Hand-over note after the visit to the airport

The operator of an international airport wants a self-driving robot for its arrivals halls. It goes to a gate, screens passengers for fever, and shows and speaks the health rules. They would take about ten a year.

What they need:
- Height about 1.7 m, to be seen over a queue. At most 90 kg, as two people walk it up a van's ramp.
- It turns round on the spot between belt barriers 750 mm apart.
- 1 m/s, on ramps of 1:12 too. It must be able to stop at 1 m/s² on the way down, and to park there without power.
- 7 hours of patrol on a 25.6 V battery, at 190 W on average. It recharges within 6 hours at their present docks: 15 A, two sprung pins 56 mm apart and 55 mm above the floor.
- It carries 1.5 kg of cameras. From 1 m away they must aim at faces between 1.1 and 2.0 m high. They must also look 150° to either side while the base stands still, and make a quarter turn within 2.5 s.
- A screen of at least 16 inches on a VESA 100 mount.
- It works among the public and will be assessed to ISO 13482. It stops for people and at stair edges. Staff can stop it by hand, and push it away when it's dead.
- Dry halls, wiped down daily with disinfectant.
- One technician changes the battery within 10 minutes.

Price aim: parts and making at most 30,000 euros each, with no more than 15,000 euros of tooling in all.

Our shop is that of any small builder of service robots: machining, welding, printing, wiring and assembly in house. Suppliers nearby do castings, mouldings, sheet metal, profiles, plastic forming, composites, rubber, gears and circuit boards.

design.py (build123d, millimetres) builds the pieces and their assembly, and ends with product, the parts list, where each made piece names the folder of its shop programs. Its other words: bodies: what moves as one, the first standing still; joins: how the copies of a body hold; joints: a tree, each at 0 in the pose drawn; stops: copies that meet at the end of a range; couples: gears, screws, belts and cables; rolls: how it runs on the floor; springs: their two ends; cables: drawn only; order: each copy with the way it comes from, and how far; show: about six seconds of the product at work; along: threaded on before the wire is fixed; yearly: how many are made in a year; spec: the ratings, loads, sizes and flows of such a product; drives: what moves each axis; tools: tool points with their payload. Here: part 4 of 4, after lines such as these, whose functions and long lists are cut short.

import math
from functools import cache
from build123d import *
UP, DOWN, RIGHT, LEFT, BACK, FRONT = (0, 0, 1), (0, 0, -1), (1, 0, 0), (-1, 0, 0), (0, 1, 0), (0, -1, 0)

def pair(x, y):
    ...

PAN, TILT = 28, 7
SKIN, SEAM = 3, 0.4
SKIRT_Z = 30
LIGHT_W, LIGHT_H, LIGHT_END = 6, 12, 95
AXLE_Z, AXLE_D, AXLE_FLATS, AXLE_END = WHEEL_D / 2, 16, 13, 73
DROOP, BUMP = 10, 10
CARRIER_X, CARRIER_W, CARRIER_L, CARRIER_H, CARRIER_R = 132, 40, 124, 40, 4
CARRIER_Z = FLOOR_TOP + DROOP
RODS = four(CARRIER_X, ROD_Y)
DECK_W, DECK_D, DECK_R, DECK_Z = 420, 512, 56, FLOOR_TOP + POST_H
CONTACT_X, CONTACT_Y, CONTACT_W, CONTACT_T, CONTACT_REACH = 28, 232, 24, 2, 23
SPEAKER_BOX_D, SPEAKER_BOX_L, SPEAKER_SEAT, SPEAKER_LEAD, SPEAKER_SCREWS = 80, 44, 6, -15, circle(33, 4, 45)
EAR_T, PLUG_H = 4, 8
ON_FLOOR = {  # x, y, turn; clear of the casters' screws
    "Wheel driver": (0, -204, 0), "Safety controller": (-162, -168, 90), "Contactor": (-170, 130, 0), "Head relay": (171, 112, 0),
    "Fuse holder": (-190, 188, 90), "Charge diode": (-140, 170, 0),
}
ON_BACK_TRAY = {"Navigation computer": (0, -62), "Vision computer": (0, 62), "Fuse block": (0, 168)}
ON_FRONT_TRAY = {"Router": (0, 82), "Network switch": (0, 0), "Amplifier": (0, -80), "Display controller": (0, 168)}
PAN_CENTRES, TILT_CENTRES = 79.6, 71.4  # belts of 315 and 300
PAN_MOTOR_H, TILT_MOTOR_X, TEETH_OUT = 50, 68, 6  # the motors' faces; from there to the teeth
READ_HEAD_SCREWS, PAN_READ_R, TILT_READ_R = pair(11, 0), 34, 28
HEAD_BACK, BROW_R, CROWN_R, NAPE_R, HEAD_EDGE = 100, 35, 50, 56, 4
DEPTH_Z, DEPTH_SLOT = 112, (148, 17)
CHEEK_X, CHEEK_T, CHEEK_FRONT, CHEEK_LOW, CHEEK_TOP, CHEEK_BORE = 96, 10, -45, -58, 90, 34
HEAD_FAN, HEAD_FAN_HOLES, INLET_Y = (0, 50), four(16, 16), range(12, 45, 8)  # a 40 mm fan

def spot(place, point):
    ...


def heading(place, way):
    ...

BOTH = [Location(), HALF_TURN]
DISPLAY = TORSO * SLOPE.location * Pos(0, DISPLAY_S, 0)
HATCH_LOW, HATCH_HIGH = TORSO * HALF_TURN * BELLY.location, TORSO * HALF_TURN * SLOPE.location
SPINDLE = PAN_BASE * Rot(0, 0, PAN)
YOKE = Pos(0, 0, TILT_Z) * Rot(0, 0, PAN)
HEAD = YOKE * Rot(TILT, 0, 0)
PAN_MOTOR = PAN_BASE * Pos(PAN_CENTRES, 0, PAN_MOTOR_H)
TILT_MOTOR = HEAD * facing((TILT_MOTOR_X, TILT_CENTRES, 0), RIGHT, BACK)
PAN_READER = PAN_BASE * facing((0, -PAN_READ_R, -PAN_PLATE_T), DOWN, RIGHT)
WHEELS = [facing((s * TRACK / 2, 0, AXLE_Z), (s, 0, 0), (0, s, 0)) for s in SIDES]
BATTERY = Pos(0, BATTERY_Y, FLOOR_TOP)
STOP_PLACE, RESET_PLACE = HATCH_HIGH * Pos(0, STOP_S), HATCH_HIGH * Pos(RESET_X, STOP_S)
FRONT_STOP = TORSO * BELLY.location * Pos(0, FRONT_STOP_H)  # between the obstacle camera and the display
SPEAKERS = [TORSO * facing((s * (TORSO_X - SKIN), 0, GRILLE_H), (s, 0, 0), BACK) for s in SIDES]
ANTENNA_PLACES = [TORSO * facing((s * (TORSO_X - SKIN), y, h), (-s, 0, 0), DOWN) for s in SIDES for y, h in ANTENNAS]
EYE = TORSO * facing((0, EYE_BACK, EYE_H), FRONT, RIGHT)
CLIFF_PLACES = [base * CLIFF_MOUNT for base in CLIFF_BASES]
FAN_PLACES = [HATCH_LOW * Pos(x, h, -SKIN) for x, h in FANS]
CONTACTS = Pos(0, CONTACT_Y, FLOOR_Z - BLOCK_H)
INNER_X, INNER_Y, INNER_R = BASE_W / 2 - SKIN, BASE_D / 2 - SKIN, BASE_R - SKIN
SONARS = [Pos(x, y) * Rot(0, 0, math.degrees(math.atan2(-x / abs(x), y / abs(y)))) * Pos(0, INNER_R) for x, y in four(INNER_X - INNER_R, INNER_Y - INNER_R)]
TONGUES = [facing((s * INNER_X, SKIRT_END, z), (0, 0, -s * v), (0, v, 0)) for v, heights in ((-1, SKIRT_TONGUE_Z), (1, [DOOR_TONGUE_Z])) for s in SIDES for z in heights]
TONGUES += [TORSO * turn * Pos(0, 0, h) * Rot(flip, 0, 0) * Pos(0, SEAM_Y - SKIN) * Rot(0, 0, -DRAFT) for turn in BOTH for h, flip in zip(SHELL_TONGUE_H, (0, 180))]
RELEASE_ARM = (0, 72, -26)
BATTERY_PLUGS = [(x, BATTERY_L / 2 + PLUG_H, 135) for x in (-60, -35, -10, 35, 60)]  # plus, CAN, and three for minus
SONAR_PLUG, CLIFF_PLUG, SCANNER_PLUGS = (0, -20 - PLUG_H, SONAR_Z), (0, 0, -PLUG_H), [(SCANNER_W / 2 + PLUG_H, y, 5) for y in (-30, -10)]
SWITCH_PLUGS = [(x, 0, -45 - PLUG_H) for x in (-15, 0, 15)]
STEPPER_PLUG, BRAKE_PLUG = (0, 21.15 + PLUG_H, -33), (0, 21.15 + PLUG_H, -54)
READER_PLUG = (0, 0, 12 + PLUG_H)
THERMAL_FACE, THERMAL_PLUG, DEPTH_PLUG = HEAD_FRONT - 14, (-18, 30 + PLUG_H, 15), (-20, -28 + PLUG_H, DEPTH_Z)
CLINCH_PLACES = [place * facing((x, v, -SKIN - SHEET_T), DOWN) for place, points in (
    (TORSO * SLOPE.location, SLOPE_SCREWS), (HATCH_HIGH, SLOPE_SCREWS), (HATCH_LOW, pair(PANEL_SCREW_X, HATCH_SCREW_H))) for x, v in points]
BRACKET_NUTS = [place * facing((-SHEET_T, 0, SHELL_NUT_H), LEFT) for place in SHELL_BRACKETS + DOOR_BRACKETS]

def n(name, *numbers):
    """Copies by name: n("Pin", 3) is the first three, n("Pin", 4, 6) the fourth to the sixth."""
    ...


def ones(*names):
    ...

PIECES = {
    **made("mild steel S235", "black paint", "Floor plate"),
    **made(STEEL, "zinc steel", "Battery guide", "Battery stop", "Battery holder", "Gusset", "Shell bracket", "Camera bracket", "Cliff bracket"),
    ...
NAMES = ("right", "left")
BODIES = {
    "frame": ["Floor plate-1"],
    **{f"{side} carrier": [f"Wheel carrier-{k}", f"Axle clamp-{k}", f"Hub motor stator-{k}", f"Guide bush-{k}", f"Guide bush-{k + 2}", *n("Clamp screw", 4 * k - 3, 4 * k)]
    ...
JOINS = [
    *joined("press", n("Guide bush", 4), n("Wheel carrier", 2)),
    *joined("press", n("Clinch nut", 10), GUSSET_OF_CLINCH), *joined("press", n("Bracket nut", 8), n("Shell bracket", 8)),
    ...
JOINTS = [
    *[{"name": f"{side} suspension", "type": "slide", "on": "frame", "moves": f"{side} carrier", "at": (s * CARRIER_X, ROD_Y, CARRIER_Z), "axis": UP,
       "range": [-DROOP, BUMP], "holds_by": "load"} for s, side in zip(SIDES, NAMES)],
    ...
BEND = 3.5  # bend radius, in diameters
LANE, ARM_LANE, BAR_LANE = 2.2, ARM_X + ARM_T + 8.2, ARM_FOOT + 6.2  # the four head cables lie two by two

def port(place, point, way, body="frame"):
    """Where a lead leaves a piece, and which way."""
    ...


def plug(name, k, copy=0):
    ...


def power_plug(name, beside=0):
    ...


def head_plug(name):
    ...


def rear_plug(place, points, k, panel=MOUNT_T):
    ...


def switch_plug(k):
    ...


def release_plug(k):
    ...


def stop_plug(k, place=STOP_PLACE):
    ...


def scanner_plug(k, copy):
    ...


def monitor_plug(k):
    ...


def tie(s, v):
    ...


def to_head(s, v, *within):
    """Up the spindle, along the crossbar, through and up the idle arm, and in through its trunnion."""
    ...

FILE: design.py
def lead(d, start, end, way, onward=(), finish="black rubber", bend=BEND):
    """Each word of way moves one coordinate: to its number, or else to that of the end; o goes straight out of the plug."""
    corners = [start[:2]]
    for word in way.split():
        here, k = list(corners[-1][1]), "xyzo".index(word[0])
        if word[0] != "o":
            here[k] = float(word[1:] or list(end[1])[k])
        corners.append((start[0] if len(corners) == 1 else "frame", Vector(here) + start[2] * (float(word[1:]) if word[0] == "o" else 0)))
    corners += [end[:2], *onward]
    ways = [(b[1] - a[1]).normalized() for a, b in zip(corners, corners[1:])]
    through = []
    for (body, p), a, b in zip(corners, ways[:1] + ways, ways + ways[-1:]):
        run = bend * d * (a - b).length / (a + b).length
        for q, along in ((p - a * run, a), (p + b * run, b)):
            if not through or (q - Vector(through[-1][1])).length > 1.5:
                through.append([body, [round(c, 2) for c in q], [round(c, 3) for c in along]])
    return {"d": d, "finish": finish, "through": through}


RED, YELLOW, BLUE, GREY = "#b3261e rubber", "#d9b310 rubber", "#2a5db0 rubber", "grey rubber"
BATTERY_LEADS = [port(BATTERY, p, BACK) for p in BATTERY_PLUGS]
HUB_LEADS = [port(place, (0, 0, -AXLE_END), DOWN, f"{side} carrier") for place, side in zip(WHEELS, NAMES)]
BRAKE_ARMS = [port(place, RELEASE_ARM, BACK, f"{side} carrier") for place, side in zip(WHEELS, NAMES)]
SONAR_LEADS, CLIFF_LEADS = [port(p, SONAR_PLUG, FRONT) for p in SONARS], [port(p, CLIFF_PLUG, DOWN) for p in CLIFF_PLACES]
LIGHT_LEADS = [port(turn, (60, LIGHT_W / 2 - INNER_Y, SKIRT_Z + LIGHT_H / 2), UP) for turn in BOTH]
DOCK_LEADS = [port(CONTACTS, (x, -8, -CONTACT_T - 2), FRONT) for x, _ in pair(CONTACT_X, 0)]
FAN_LEADS, ANTENNA_LEADS = [port(p, (0, 0, -25), DOWN) for p in FAN_PLACES], [port(p, (0, 0, 1.5), UP) for p in ANTENNA_PLACES]
FAN_LINK = port(FAN_PLACES[0], (10, 0, -25), DOWN)
SPEAKER_LEADS = [port(p, (SPEAKER_LEAD, 0, -SPEAKER_SEAT - 30), DOWN) for p in SPEAKERS]
TILT_MOTOR_PLUG, BRAKE_AT = ((TILT_MOTOR_X + p[2], TILT_CENTRES, p[1]) for p in (STEPPER_PLUG, BRAKE_PLUG))
LOOP_Z, LINK_BESIDE = 38, 3.5  # the brake's and the fan's cores loop over from the motor's plug to the brake's
BRAKE_LINK = [(x, TILT_CENTRES + LINK_BESIDE, z) for x, z in (TILT_MOTOR_PLUG[::2], (TILT_MOTOR_PLUG[0], LOOP_Z), (BRAKE_AT[0], LOOP_Z), BRAKE_AT[::2])]
HEAD_FAN_WAY = [(BRAKE_AT[0], 55, LOOP_Z), (BRAKE_AT[0], 55, 56), (HEAD_FAN[0], 55, 56), (HEAD_FAN[0], HEAD_BACK - SKIN - 10, 56)]

# Battery, drive and charge rails are single cores of 6 mm2, red for plus and black for minus. Converters 0 and 1 give 19 and 12 V.
#   Battery rail  25.6 V, 40 A fuse, main switch     contactor and power board
#   Charge        28.8 V, 15 A, from the dock        two contacts and the charge diode, to the battery's side of the main switch: switched off, it charges and all else is dead
#   Drive rail    25.6 V, 30 A, from the contactor   wheel driver, 15 A to each hub motor; phases, encoder and brake share the motor's lead
#   Head rail     25.6 V, 3 A, from the head relay   pan-tilt board: a TMC2240 for each stepper, 1.5 A rms while it moves and 0.5 A at rest; 3.3 V and an SSI input for each encoder;
#                                                    the tilt brake's output and the head fan's supply, whose cores share the tilt motor's lead
#   Safety rail   25.6 V, 2 A, power board           safety controller, which feeds both scanners, the four cliff sensors and the wheel driver's logic
#   Light rail    25.6 V, 1 A, power board           both strips, dimmed by the sensor hub
#   19 V, 8 A     converter, 7.5 A fuse              both computers, on 1 mm2; the vision computer feeds the thermal camera by PoE and the depth camera by USB
#   12 V, 8 A     converter, 5 A fuse, fuse block    amplifier 3 A, display controller 2 A, router 2 A, network switch 1 A, both fans 1 A
#   5 V, 0.9 A    navigation computer's USB          obstacle camera; sensor hub, which feeds and reads the four ultrasonic sensors
# The navigation computer commands the wheel driver and the pan-tilt board, and reads the battery's charge and current, by CAN. It finds the dock with the rear scanner.
# Emergency stop, from either stop button or the pulled brake release: the head relay opens at once and the tilt brake closes; the driver slows the wheels at 1 m/s2,
# then the contactor opens and their brakes close. Only the reset button clears it.
# Protective stop, from a scanner's field or a cliff sensor on the side that it drives to: the driver slows the wheels and takes their torque off; head and display
# work on, and it clears by itself. The driver's speed outputs switch the fields, from 750 at 1 m/s to 50 at rest.
# The brake release lifts both wheels' brakes by Bowden cables, without power, so that the robot can be pushed.
# On each board, leads of unlike pin-out end in unlike plugs: motors, lights and CAN in JST XH, encoders and dimmer in the smaller JST PH
# Every other cable holds all the cores of its circuit, and ring lugs and the ties that bind the loom to the frame are left out
CABLES = [
    # Battery, charge and drives
    lead(5, BATTERY_LEADS[0], plug("Fuse holder", 2), "y240 z170 y x", finish=RED),
    lead(5, plug("Fuse holder", 1), switch_plug(2), "z y150 x", finish=RED),
    lead(5, switch_plug(1), plug("Contactor", 1), "y145 z155 y180 x y", finish=RED),
    lead(5, switch_plug(0), power_plug("in", 3.6), "y120 z260 x110 z y", finish=RED),
    lead(5, plug("Contactor", 0), plug("Wheel driver", 2), "z175 y85 x-110 y x", finish=RED),
    lead(5, BATTERY_LEADS[2], plug("Wheel driver", 3), "y220 z170 x90 y x"),
    lead(5, BATTERY_LEADS[4], power_plug("in", -3.6), "y210 z x95 y"),
    lead(6, HUB_LEADS[0], plug("Wheel driver", 6), "x90 z145 y-75 x140 y x"),
    lead(6, HUB_LEADS[1], plug("Wheel driver", 0), "x-90 z145 y-155 x-20 y x"),
    lead(5, DOCK_LEADS[1], plug("Charge diode", 1), "y138 x-100 z95 y100 z160 x-165 y x", finish=RED),
    lead(5, plug("Charge diode", 0), plug("Fuse holder", 0), "z135 y110 x y", finish=RED),
    lead(5, DOCK_LEADS[0], BATTERY_LEADS[3], "y141 x100 z95 y210 z x"),
    lead(4, BRAKE_ARMS[0], release_plug(0), "z190 y110 z275 x z", bend=6),
    lead(4, BRAKE_ARMS[1], release_plug(2), "z190 y65 x-90 z x", bend=6),
    # Stop circuit, through both stop buttons in series. The hatch's leads hang in loops that let it be set down beside the robot
    lead(3, power_plug("safety"), plug("Safety controller", 6), "x130 y180 x105 y-20 z260 x y", finish=RED),
    lead(4, stop_plug(1), stop_plug(0, FRONT_STOP), "o25 x70 y150 z400 y180 z600 x40 z480 y90 z370 x y-115 z", finish=YELLOW),
    lead(4, stop_plug(1, FRONT_STOP), plug("Safety controller", 5), "y-115 z375 y90 z280 x y", finish=YELLOW),
    lead(3, rear_plug(RESET_PLACE, SWITCH_PLUGS, 1, SKIN), stop_plug(0), "o25 x", finish=YELLOW),
    lead(3, release_plug(1), plug("Safety controller", 12), "y140 z270 x y", finish=YELLOW),
    lead(4, scanner_plug(0, 0), plug("Safety controller", 0), "x90 z250 y-250 z280 x y", finish=YELLOW),
    lead(4, scanner_plug(0, 1), plug("Safety controller", 11), "x-90 z250 x z280 y", finish=YELLOW),
    lead(3, CLIFF_LEADS[0], plug("Safety controller", 1), "o20 z410 y70 x-55 z275 x-90 y x", finish=YELLOW),
    lead(3, CLIFF_LEADS[1], plug("Safety controller", 2), "o20 z405 x-95 y75 x-65 z275 x-110 y x", finish=YELLOW),

    lead(3, CLIFF_LEADS[2], plug("Safety controller", 3), "o20 z410 y75 x-50 z280 y50 x-85 y x", finish=YELLOW),
    lead(3, CLIFF_LEADS[3], plug("Safety controller", 4), "o20 z410 y70 x-60 z280 x-90 y x", finish=YELLOW),
    lead(4, plug("Safety controller", 8), plug("Wheel driver", 1), "z185 y-235 z135 x y", finish=YELLOW),
    lead(3, plug("Safety controller", 10), plug("Contactor", 2), "z180 x-195 z280 y z200 x", finish=YELLOW),
    lead(3, plug("Safety controller", 9), plug("Head relay", 0), "z180 y-160 x95 y90 x y", finish=YELLOW),
    # Supplies
    lead(5, power_plug("19 V"), plug("Converter", 2, 0), "x110 z260 y75 x65 z405 x y", finish=RED),
    lead(4, power_plug("12 V"), plug("Converter", 0, 1), "x125 y145 z280 x90 y85 x-65 z400 x-95 y x", finish=RED),
    lead(4, power_plug("head"), plug("Head relay", 1), "x120 z260 x y", finish=RED),
    lead(4, plug("Head relay", 2), head_plug("24 V"), "z255 y70 x z390 y20 z", finish=RED),
    lead(3, LIGHT_LEADS[0], power_plug("front light"), "z60 y-141 x100 z95 y-15 z y"),
    lead(3, LIGHT_LEADS[1], power_plug("back light"), "z60 y145 x-100 z200 y115 z265 x105 z y"),
    lead(5, plug("Converter", 1, 0), plug("Navigation computer", 0), "z y115 x"),
    lead(5, plug("Converter", 0, 0), plug("Vision computer", 0), "z y130 x"),
    lead(5, plug("Converter", 2, 1), plug("Fuse block", 5), "z410 x-95 z y95 x"),
    lead(3, plug("Fuse block", 4), plug("Amplifier", 0), "y100 x-100 z605 y-80 x z"),
    lead(3, plug("Fuse block", 3), plug("Network switch", 0), "y90 z755 x y-95 z"),
    lead(3, plug("Fuse block", 1), plug("Router", 2), "y90 z750 y-90 x z"),
    lead(3, plug("Fuse block", 2), plug("Display controller", 3), "y90 x z755 x10 y-80 x z"),
    lead(3, FAN_LEADS[0], plug("Fuse block", 0), "y185 z430 y155 z x"),
    lead(3, FAN_LEADS[1], FAN_LINK, "o25 x"),
    # Sensors of the base. Those in the battery door have loops too
    lead(3, SONAR_LEADS[0], plug("Sensor hub", 0), "o20 x145 z245 x y", finish=GREY),
    lead(3, SONAR_LEADS[1], plug("Sensor hub", 1), "o20 y x145 z245 x", finish=GREY),
    lead(3, SONAR_LEADS[2], plug("Sensor hub", 5), "o15 y185 x195 z130 y155 z240 y105 x150 y x", finish=GREY),
    lead(3, SONAR_LEADS[3], plug("Sensor hub", 3), "o15 y185 x-203 z150 y155 z250 y85 z275 x150 z245 y x", finish=GREY),
    lead(3, plug("Sensor hub", 4), power_plug("dimmer"), "z y65 z275 y x130 z", finish=GREY),
    # Data, video and sound
    lead(4, plug("Navigation computer", 2), plug("Wheel driver", 4), "y110 z400 y75 z275 y-115 x95 y z160 x", finish=BLUE),
    lead(3, BATTERY_LEADS[1], plug("Wheel driver", 5), "y215 z175 x90 y-180 x z150 y", finish=BLUE),
    lead(4, plug("Navigation computer", 6), head_plug("CAN"), "y115 z750 y25 x0 z x", finish=BLUE),
    lead(4, plug("Navigation computer", 3), plug("Sensor hub", 2), "y120 z460 x45 y90 z275 x z235 y", finish=BLUE),
    lead(4, plug("Navigation computer", 4), port(EYE, (0, 0, -PLUG_H), DOWN), "y120 x-110 y-90 x z", finish=BLUE),
    lead(5, plug("Display controller", 0), plug("Navigation computer", 1), "y-85 x5 z755 y120 z x"),
    lead(5, monitor_plug(0), plug("Display controller", 2), "o75 x-30 z x"),
    lead(3, monitor_plug(1), plug("Display controller", 1), "o60 x-35 y-80 x z"),
    lead(3, plug("Navigation computer", 5), plug("Amplifier", 2), "y110 z395 x y-80 z"),
    lead(4, plug("Navigation computer", 7), plug("Network switch", 1), "y110 x-105 y-85 x z", finish=BLUE),
    lead(4, plug("Vision computer", 3), plug("Network switch", 2), "y125 x-105 y-85 x z", finish=BLUE),
    lead(4, plug("Router", 3), plug("Network switch", 3), "y-95 z", finish=BLUE),
    lead(4, scanner_plug(1, 0), plug("Network switch", 4), "x90 z250 y-110 z280 x55 y80 z360 y50 x y-85 z", finish=BLUE),
    lead(4, scanner_plug(1, 1), plug("Network switch", 5), "x-90 z250 y80 z280 x z395 y-85 z", finish=BLUE),
    lead(3, SPEAKER_LEADS[0], plug("Amplifier", 3), "x95 y-80 z x"),
    lead(3, SPEAKER_LEADS[1], plug("Amplifier", 1), "x-95 y-40 z y-80 x"),
    lead(2, ANTENNA_LEADS[0], plug("Router", 4), "x90 y-85 x z"),
    lead(2, ANTENNA_LEADS[1], plug("Router", 5), "x z"),
    lead(2, ANTENNA_LEADS[2], plug("Router", 1), "x-90 y-85 x z"),
    lead(2, ANTENNA_LEADS[3], plug("Router", 0), "x-75 y-90 x z"),
    # Pan and tilt
    lead(4, port(PAN_MOTOR, STEPPER_PLUG, BACK), head_plug("pan motor"), "y50 x z"),
    lead(3, port(PAN_READER, READER_PLUG, UP), head_plug("pan encoder"), "z1100 x40 y15 x z", finish=GREY),
    lead(3, head_plug("tilt encoder"), tie(1, -1), "y40 x-50 y z875 x", to_head(1, -1, -56, (-56, 0, TILT_READ_R), (READER_PLUG[2] - CHEEK_X, 0, TILT_READ_R)), GREY),
    lead(4, head_plug("tilt motor"), tie(-1, -1), "y40 z870 y x",
         to_head(-1, -1, -42, (-42, TILT_CENTRES, -LANE), (-42, TILT_CENTRES, 50), (*TILT_MOTOR_PLUG[:2], 50), TILT_MOTOR_PLUG)),
    lead(2, *[port(HEAD, p, UP, "head") for p in BRAKE_LINK[:2]], "", [("head", Vector(spot(HEAD, p))) for p in BRAKE_LINK[2:]]),  # on to the brake
    lead(2, port(TILT_MOTOR, BRAKE_PLUG, BACK, "head"), port(HEAD, (*BRAKE_AT[:2], LOOP_Z), UP, "head"), "", [("head", Vector(spot(HEAD, p))) for p in HEAD_FAN_WAY]),  # on to the fan
    lead(4, plug("Vision computer", 1), tie(-1, 1), "y125 z765 x50 y z875 x", to_head(-1, 1, -50, (-50, 56, THERMAL_PLUG[2]), (THERMAL_PLUG[0], 56, THERMAL_PLUG[2]), THERMAL_PLUG), BLUE),
    lead(4, plug("Vision computer", 2), tie(1, 1), "y125 z770 x45 y z870 x",
         to_head(1, 1, -48, (-48, LANE, 55), (-48, 34, 55), (-50, 34, DEPTH_Z), (DEPTH_PLUG[0], 34, DEPTH_Z), DEPTH_PLUG), BLUE),
]


def put(copies, way=None, travel=40, frame=Location()):
    copies = [copies] if isinstance(copies, str) else copies
    return {"put": copies} | ({"from": heading(frame, way), "travel": travel} if way else {})


def group(name, way, travel, *steps, frame=Location()):
    """What is built aside, and then put in as one."""
    return [{"group": name, "steps": list(steps)}, put("@" + name, way, travel, frame)]


def threaded_on(copy, way, out):
    """A piece that is brought in through the front of the cradle and pushed onto a trunnion."""
    return {"put": [copy], "path": [tuple(Vector(heading(HEAD, way)) * out), tuple(Vector(heading(HEAD, FRONT)) * 130)]}


def wheel_steps(k, s):
    return group(f"wheel unit {k}", UP, 150, put(f"Wheel carrier-{k}"), put([f"Guide bush-{k}", f"Guide bush-{k + 2}"], DOWN, 45),
                 put([f"Hub motor stator-{k}", f"Hub motor rotor-{k}", f"Tyre-{k}"], DOWN, 130), put(f"Axle clamp-{k}", DOWN), put(n("Clamp screw", 4 * k - 3, 4 * k), DOWN))


def scanner_steps(k):
    unit = group(f"scanner {k}", DOWN, 90, put(f"Scanner plate-{k}"), put(f"Laser scanner-{k}", UP), put(n("Scanner screw", 4 * k - 3, 4 * k), DOWN))
    return [put(n("Levelling spacer", 3 * k - 2, 3 * k), DOWN), *unit, put(n("Levelling screw", 3 * k - 2, 3 * k), DOWN)]


def cliff_steps(k):
    place = CLIFF_PLACES[k - 1]
    return group(f"cliff {k}", UP, 60, put(f"Cliff bracket-{k}"), put(f"Cliff sensor-{k}", UP, 20, place), put(n("Cliff sensor screw", 2 * k - 1, 2 * k), DOWN, 20, place))


def sonar_steps(*numbers):
    return [put(f"Ultrasonic sensor-{k}", FRONT, 40, SONARS[k - 1]) for k in numbers]


def tongue_steps(first, last):
    return [put(f"Seam tongue-{k}", FRONT, 20, TONGUES[k - 1]) for k in range(first, last + 1)]


def bracket_steps(first, last, way=UP):
    brackets = [group(f"bracket {k}", way, 40, put(f"Shell bracket-{k}"), put(f"Bracket nut-{k}", UP, 10, BRACKET_NUTS[k - 1])) for k in range(first, last + 1)]
    return [*[step for steps in brackets for step in steps], put(n("Shell bracket screw", 2 * first - 1, 2 * last), way)]


def gusset_steps(k, s):
    nuts = [put(f"Clinch nut-{j}", UP, 10, place) for j, place in enumerate(CLINCH_PLACES, 1) if place.position.X * s > 0]
    return [*group(f"gusset {k}", (s, 0, 0), 130, put(f"Gusset-{k}"), *nuts), put(n("Gusset screw", 4 * k - 3, 4 * k), (s, 0, 0))]


def motor_steps(k, way, travel, frame):
    place, motor = ((PAN_MOTOR, "Stepper"), (TILT_MOTOR, "Braked stepper"))[k - 1]
    return group(f"motor {k}", way, travel, put(ones(motor, f"{motor} shaft")), put(f"Motor plate-{k}", UP, 30, place),
                 put(n("Stepper screw", 4 * k - 3, 4 * k), UP, 30, place), put(f"Motor pulley-{k}", UP, 30, place), put(f"Motor pulley screw-{k}", FRONT, 12, place), frame=frame)


def arm_steps(k):
    return group(f"arm {k}", UP, 40, put(f"Yoke arm-{k}"), put([f"Arm dowel-{k}", f"Arm dowel-{k + 2}"], DOWN))


def shell_steps(k, s):
    out, inward = (s, 0, 0), (-s, 0, 0)
    box = group(f"speaker {k}", inward, 200, put(f"Speaker box-{k}"), put(f"Speaker-{k}", out), put(n("Speaker screw", 4 * k - 3, 4 * k), out))
    return [*group(f"shell {k}", out, 240, put(f"Torso shell-{k}"), *box, put(n("Antenna", 2 * k - 1, 2 * k), inward, 200), *tongue_steps(5 + 2 * k, 6 + 2 * k)),
            put([f"Shell screw-{k}", f"Shell screw-{k + 2}"], out)]


ORDER = [
    # Base
    put("Floor plate-1"), put(n("Floor grommet", 3), UP),
    *[put([f"Caster plate-{k}", f"Caster fork-{k}", f"Caster wheel-{k}"], DOWN) for k in range(1, 5)], put(n("Caster screw", 16), DOWN, 70),
    *group("contacts", DOWN, 40, put("Contact block-1"), put(n("Contact insert", 2), DOWN), put(n("Charging contact", 2), DOWN), put(n("Contact screw", 2), DOWN)),
    put(n("Contact block screw", 2), DOWN),
    *wheel_steps(1, 1), *wheel_steps(2, -1),
    put(n("Wheel spring", 4), UP, 60), put(n("Guide rod", 4), UP, 220), put(n("Rod foot screw", 4), DOWN),
    put(n("Battery guide", 2), UP, 220), put(n("Guide screw", 4), UP), put("Battery stop-1", UP), put(n("Holder screw", 2), UP), *bracket_steps(5, 6, DOWN),
    put("Switch bracket-1", UP), put(n("Switch bracket screw", 2), UP), put(ones("Switch knob", "Release handle"), BACK), put(ones("Main switch", "Brake release"), FRONT, 20),
    put(ones(*ON_FLOOR), UP, 220), put(n("Floor unit screw", 14), UP, 220),
    *group("power board", UP, 220, put("Power bracket-1"), put(n("Power board standoff", 6), LEFT), put("Power board-1", LEFT), put(n("Power board screw", 6), LEFT)),
    put(n("Power bracket screw", 2), UP, 220),
    put(n("Deck post", 4), UP, 220), put(n("Post foot screw", 4), DOWN),
    *group("deck", UP, 60, put("Deck-1"), put("Loom grommet-1", UP), *bracket_steps(7, 8, DOWN), put(n("Waist spacer", 4), UP), put(n("Waist foot screw", 4), DOWN),
           put("Sensor hub-1", DOWN), put(n("Hub screw", 2), DOWN), *scanner_steps(1), *scanner_steps(2)),
    put(n("Post top screw", 4), UP, 80), put(n("Rod top screw", 4), UP, 80),
    put(n("Base top standoff", 4), UP, 70), put("Base top-1", UP, 80), put(n("Base top screw", 4), UP, 50), put("Waist cover-1", UP),
    # Mast and electronics
    *group("mast", UP, 40, put("Torso plate-1"), put("Loom grommet-2", UP), put(n("Mast rail", 2), UP), put(n("Mast foot screw", 4), DOWN), put(n("Slot nut", 22), UP, 900),
           *gusset_steps(1, 1), *gusset_steps(2, -1), put(n("Gusset foot screw", 4), UP)),
    put(n("Waist top screw", 4), UP), *bracket_steps(1, 4), put(n("Converter", 2), UP, 60), put(n("Converter screw", 4), UP),
    *[step for k in range(1, 5) for step in cliff_steps(k)], put(n("Cliff bracket screw", 8), UP),
    *group("computers", BACK, 220, put("Electronics tray-1"), put(ones(*ON_BACK_TRAY), BACK), put(n("Computer screw", 10), BACK, 80)), put(n("Tray screw", 4), BACK),
    *group("network", FRONT, 220, put("Electronics tray-2"), put(ones(*ON_FRONT_TRAY), FRONT), put(n("Front unit screw", 8), FRONT, 50)), put(n("Tray screw", 5, 8), FRONT),
    *group("obstacle camera", FRONT, 80, put("Camera bracket-1"), put("Obstacle camera-1", FRONT), put(n("Obstacle camera screw", 2), BACK)), put(n("Camera bracket screw", 2), UP),
    *group("pan-tilt board", FRONT, 70, put("Board plate-1"), put("Cable grip-1", UP), put(n("Pan-tilt board standoff", 4), BACK), put("Pan-tilt board-1", BACK), put(n("Pan-tilt board screw", 4), BACK)),
    put(n("Board plate screw", 4), FRONT),
    # Pan drive and column. For a new pan belt the column comes off, and the head lifts out with its spindle once the locknut is undone
    *group("pan unit", UP, 40, put("Pan plate-1"), put("Pan grommet-1", UP), put("Pan housing-1", UP), put(n("Pan housing screw", 4), DOWN),
           put(["Pan bearing outer-1", "Pan bearing inner-1"], DOWN), put("Bearing spacer-1", UP, 60), put(["Pan bearing outer-2", "Pan bearing inner-2"], UP),
           *group("spindle", UP, 90, put("Pan spindle-1"), put("Spindle dowel-1", UP), put("Pan pulley-1", DOWN, 110), put("Pan pulley screw-1", FRONT, 25, SPINDLE),
                  put("Pan stop pin-1", DOWN, 100)),
           put("Pan encoder ring-1", DOWN), put("Locknut-1", DOWN), put("Encoder head-1", DOWN), put(n("Encoder screw", 2), DOWN)),
    put(n("Mast top screw", 4), UP), put(n("Pan motor standoff", 4), UP), *motor_steps(1, UP, 70, Location()), put(n("Pan tension screw", 4), UP),
    {"put": ["Pan belt-1"], "in_place": "wound"},  # both belts are endless, and are looped over their pulleys with the motor slid in
    *[step for k in (1, 2) for step in group(f"column half {k}", UP, 450, put(f"Column half-{k}"), put(n("Column insert", 2 * k - 1, 2 * k), UP))],
    put(n("Column screw", 4), UP, 100), put("Column cap-1", BACK, 150), put("Column cap-2", FRONT, 150), put(n("Cap screw", 4), UP), put("Neck-1", UP, 60),
    # Yoke and head
    *group("yoke core", UP, 40, put("Yoke crossbar-1"), *arm_steps(1), *arm_steps(2), put(n("Arm screw", 4), DOWN)),
    put(n("Spindle screw", 6), UP), put("Yoke liner-1", UP, 190), put(n("Liner screw", 2), UP),
    put("Pivot spacer-1", LEFT, 40, YOKE), put("Pivot spacer-2", RIGHT, 40, YOKE),
    *group("cradle", UP, 160, put("Drive cheek-1"), put(["Tilt bearing outer-1", "Tilt bearing inner-1"], RIGHT, 15, HEAD),
           put(n("Tilt motor standoff", 4), LEFT, 30, HEAD), *motor_steps(2, LEFT, 40, HEAD), put(n("Tilt tension screw", 4), LEFT, 60, HEAD),
           *group("thermal camera", LEFT, 80, put("Camera shelf-1"), put([*ones("Thermal camera", "Camera window", "Camera lamp"), *n("Camera lens", 2)], UP, 20, HEAD),
                  put(n("Thermal camera screw", 4), DOWN, 20, HEAD), frame=HEAD),
           *group("depth camera", LEFT, 80, put("Camera shelf-2"), put([*ones("Depth camera", "Depth projector"), *n("Depth lens", 2)], UP, 20, HEAD),
                  put(n("Depth camera screw", 2), DOWN, 20, HEAD), frame=HEAD),
           put("Balance bar-1", LEFT, 40, HEAD), put([*n("Shelf screw", 4), "Balance bar screw-1"], RIGHT, 30, HEAD),
           *group("idle cheek", LEFT, 40, put("Idle cheek-1"), put(["Tilt bearing outer-2", "Tilt bearing inner-2"], LEFT, 15, HEAD),
                  put("Encoder head-2", RIGHT, 20, HEAD), put(n("Encoder screw", 3, 4), RIGHT, 30, HEAD), frame=HEAD),
           put([*n("Shelf screw", 5, 8), "Balance bar screw-2"], LEFT, 30, HEAD), frame=HEAD),
    put("Trunnion-1", RIGHT, 80, YOKE), put(n("Trunnion screw", 4), RIGHT, 20, YOKE), put("Trunnion-2", LEFT, 80, YOKE), put(n("Trunnion screw", 5, 8), LEFT, 20, YOKE),
    {"group": "tilt pulley", "steps": [put("Tilt pulley-1"), put("Tilt stop pin-1", RIGHT, 30, YOKE)]}, threaded_on("@tilt pulley", LEFT, 27),
    put("Cross pin-1", FRONT, 70, YOKE), {"put": ["Tilt belt-1"], "in_place": "wound"},
    threaded_on("Tilt encoder ring-1", RIGHT, 30), put("Encoder ring screw-1", FRONT, 60, YOKE),
    put("Right yoke cover-1", RIGHT, 165, YOKE), put("Left yoke cover-1", LEFT, 165, YOKE), put(n("Yoke cover screw", 4), BACK, 40, YOKE),
    *group("face", FRONT, 130, put("Head front-1"), put(n("Chin insert", 2), BACK, 20, HEAD), put("Lens barrel-1", FRONT, 20, HEAD), put("Lens ring-1", FRONT, 40, HEAD),
           put(n("Lens ring screw", 3), BACK, 70, HEAD), frame=HEAD),
    put(n("Head front screw", 2), UP, 50, HEAD),
    *group("back of the head", BACK, 120, put("Head back-1"), put("Head fan-1", FRONT, 20, HEAD), put(n("Head fan screw", 4), BACK, 20, HEAD), frame=HEAD),
    put(n("Chin screw", 2), BACK, 110, HEAD), put(n("Head back screw", 2), BACK, 20, HEAD),
    *group("band", UP, 60, put("Sensor band-1"), put(n("Band insert", 2), BACK, 20, HEAD), frame=HEAD), put(n("Band screw", 2), BACK, 20, HEAD),
    # Covers and display
    *shell_steps(1, 1), *shell_steps(2, -1), put(n("Speaker box screw", 2), BACK, 120),
    *group("front panel", FRONT, 160, put("Front panel-1"), put(n("Panel clip", 2), BACK), put("Stop button-2", FRONT), put("Stop contacts-2", BACK)), put("Display bracket-1", UP, 40, DISPLAY), put(n("Display bracket screw", 4), UP, 50, DISPLAY),
    *group("display", UP, 40, put("Display case-1"), put(n("Display insert", 4), DOWN, 20, DISPLAY), put("Monitor-1", UP, 30, DISPLAY), put("Display bezel-1", UP, 20, DISPLAY), frame=DISPLAY),
    put(n("Display screw", 4), DOWN, 100, DISPLAY),
    *group("hatch", BACK, 220, put("Rear hatch-1"), put(n("Fan", 2), FRONT), put(n("Fan screw", 8), BACK),
           put(ones("Stop button", "Reset button"), UP, 30, HATCH_HIGH), put(ones("Stop contacts", "Reset contacts"), DOWN, 30, HATCH_HIGH)),
    put(n("Upper hatch screw", 4), UP, 20, HATCH_HIGH), put(n("Lower hatch screw", 2), BACK),
    # The skirt slides on from the front, and the battery goes in last, from the back
    *group("skirt", FRONT, 470, put("Skirt-1"), put(n("Skirt bracket", 4), UP, 260), put("Light strip-1", DOWN), *sonar_steps(1, 2), *tongue_steps(1, 4)),
    put(n("Skirt screw", 4), DOWN, 70), put("Battery-1", BACK, 420),
    *group("holder", BACK, 220, put("Battery holder-1"), put("Battery pad-1", DOWN)), put(n("Holder screw", 3, 4), UP),
    *group("door", BACK, 100, put("Battery door-1"), put("Rear light strip-1", DOWN), *sonar_steps(3, 4), *tongue_steps(5, 6)), put(n("Door screw", 4), BACK),
]

product = {
    "name": "Airport fever-screening and guide robot",
    "yearly": 10,
    "pieces": PIECES,
    "bodies": BODIES,
    "joins": JOINS,
    "joints": JOINTS,
    "stops": [stop for k, side in enumerate(NAMES, 1) for stop in (
        {"joint": f"{side} suspension", "at": -DROOP, "between": [f"Wheel carrier-{k}", "Floor plate-1"]},
        {"joint": f"{side} suspension", "at": BUMP, "between": [f"Guide bush-{k}", f"Guide rod-{k}"]})],
    "couples": [{"follows": "pan rotor", "drive": "pan", "between": ["Motor pulley-1", "Pan pulley-1"], "belt": "Pan belt-1"},
                {"follows": "tilt rotor", "drive": "tilt", "between": ["Motor pulley-2", "Tilt pulley-1"], "belt": "Tilt belt-1"}],
    "springs": [{"copy": f"Wheel spring-{k}", "from": [f"{NAMES[x < 0]} carrier", (x, y, CARRIER_Z + CARRIER_H)], "to": ["frame", (x, y, DECK_Z)]} for k, (x, y) in enumerate(RODS, 1)],
    "drives": [*[{"joint": f"{side} wheel", "by": [f"Hub motor stator-{k}", f"Hub motor rotor-{k}"], "rated": 5, "peak": 12, "speed": 695, "brake": True} for k, side in enumerate(NAMES, 1)],
               {"joint": "pan", "by": ones("Stepper", "Stepper shaft"), "rated": 1.8, "peak": 2.2, "speed": 60},
               {"joint": "tilt", "by": ones("Braked stepper", "Braked stepper shaft"), "rated": 1.8, "peak": 2.2, "speed": 45, "brake": True}],
    "tools": [{"on": "Thermal camera-1", "at": spot(HEAD, (0, THERMAL_FACE, 0)), "payload_kg": 0}],
    "rolls": {"along": FRONT, "wheels": [[f"{side} wheel", f"Tyre-{k}"] for k, side in enumerate(NAMES, 1)] + [[f"caster roll {k}", f"Caster wheel-{k}"] for k in range(1, 5)]},
    "cables": CABLES,
    "order": ORDER,
    "show": [{"light": True, "seconds": 0.3}, {"move": {"roll": 600, "pan": -PAN, "tilt": -TILT}, "seconds": 1.5}, {"move": {"pan": -PAN - 90}, "seconds": 1.5},
             {"move": {"pan": 90 - PAN, "tilt": -TILT - 20}, "seconds": 3}, {"move": {"pan": 0, "tilt": 25 - TILT}, "seconds": 1.2}, {"move": {"tilt": 0}, "seconds": 0.5}],
    # On patrol, with light strips and screen at full power: electronics 132 W, converters' loss 11, brakes and coils 15, steppers 7, driving 25. 90% of the battery's 1,536 Wh lasts 7.3 hours
    "spec": {"grams": 70000, "size": [None, None, 1700], "volts": 25.6, "watts": 190, "run_hours": 7,
             "mates": [["Display bracket-1", "VESA 100"], ["Motor plate-1", "NEMA 17"]]},
}
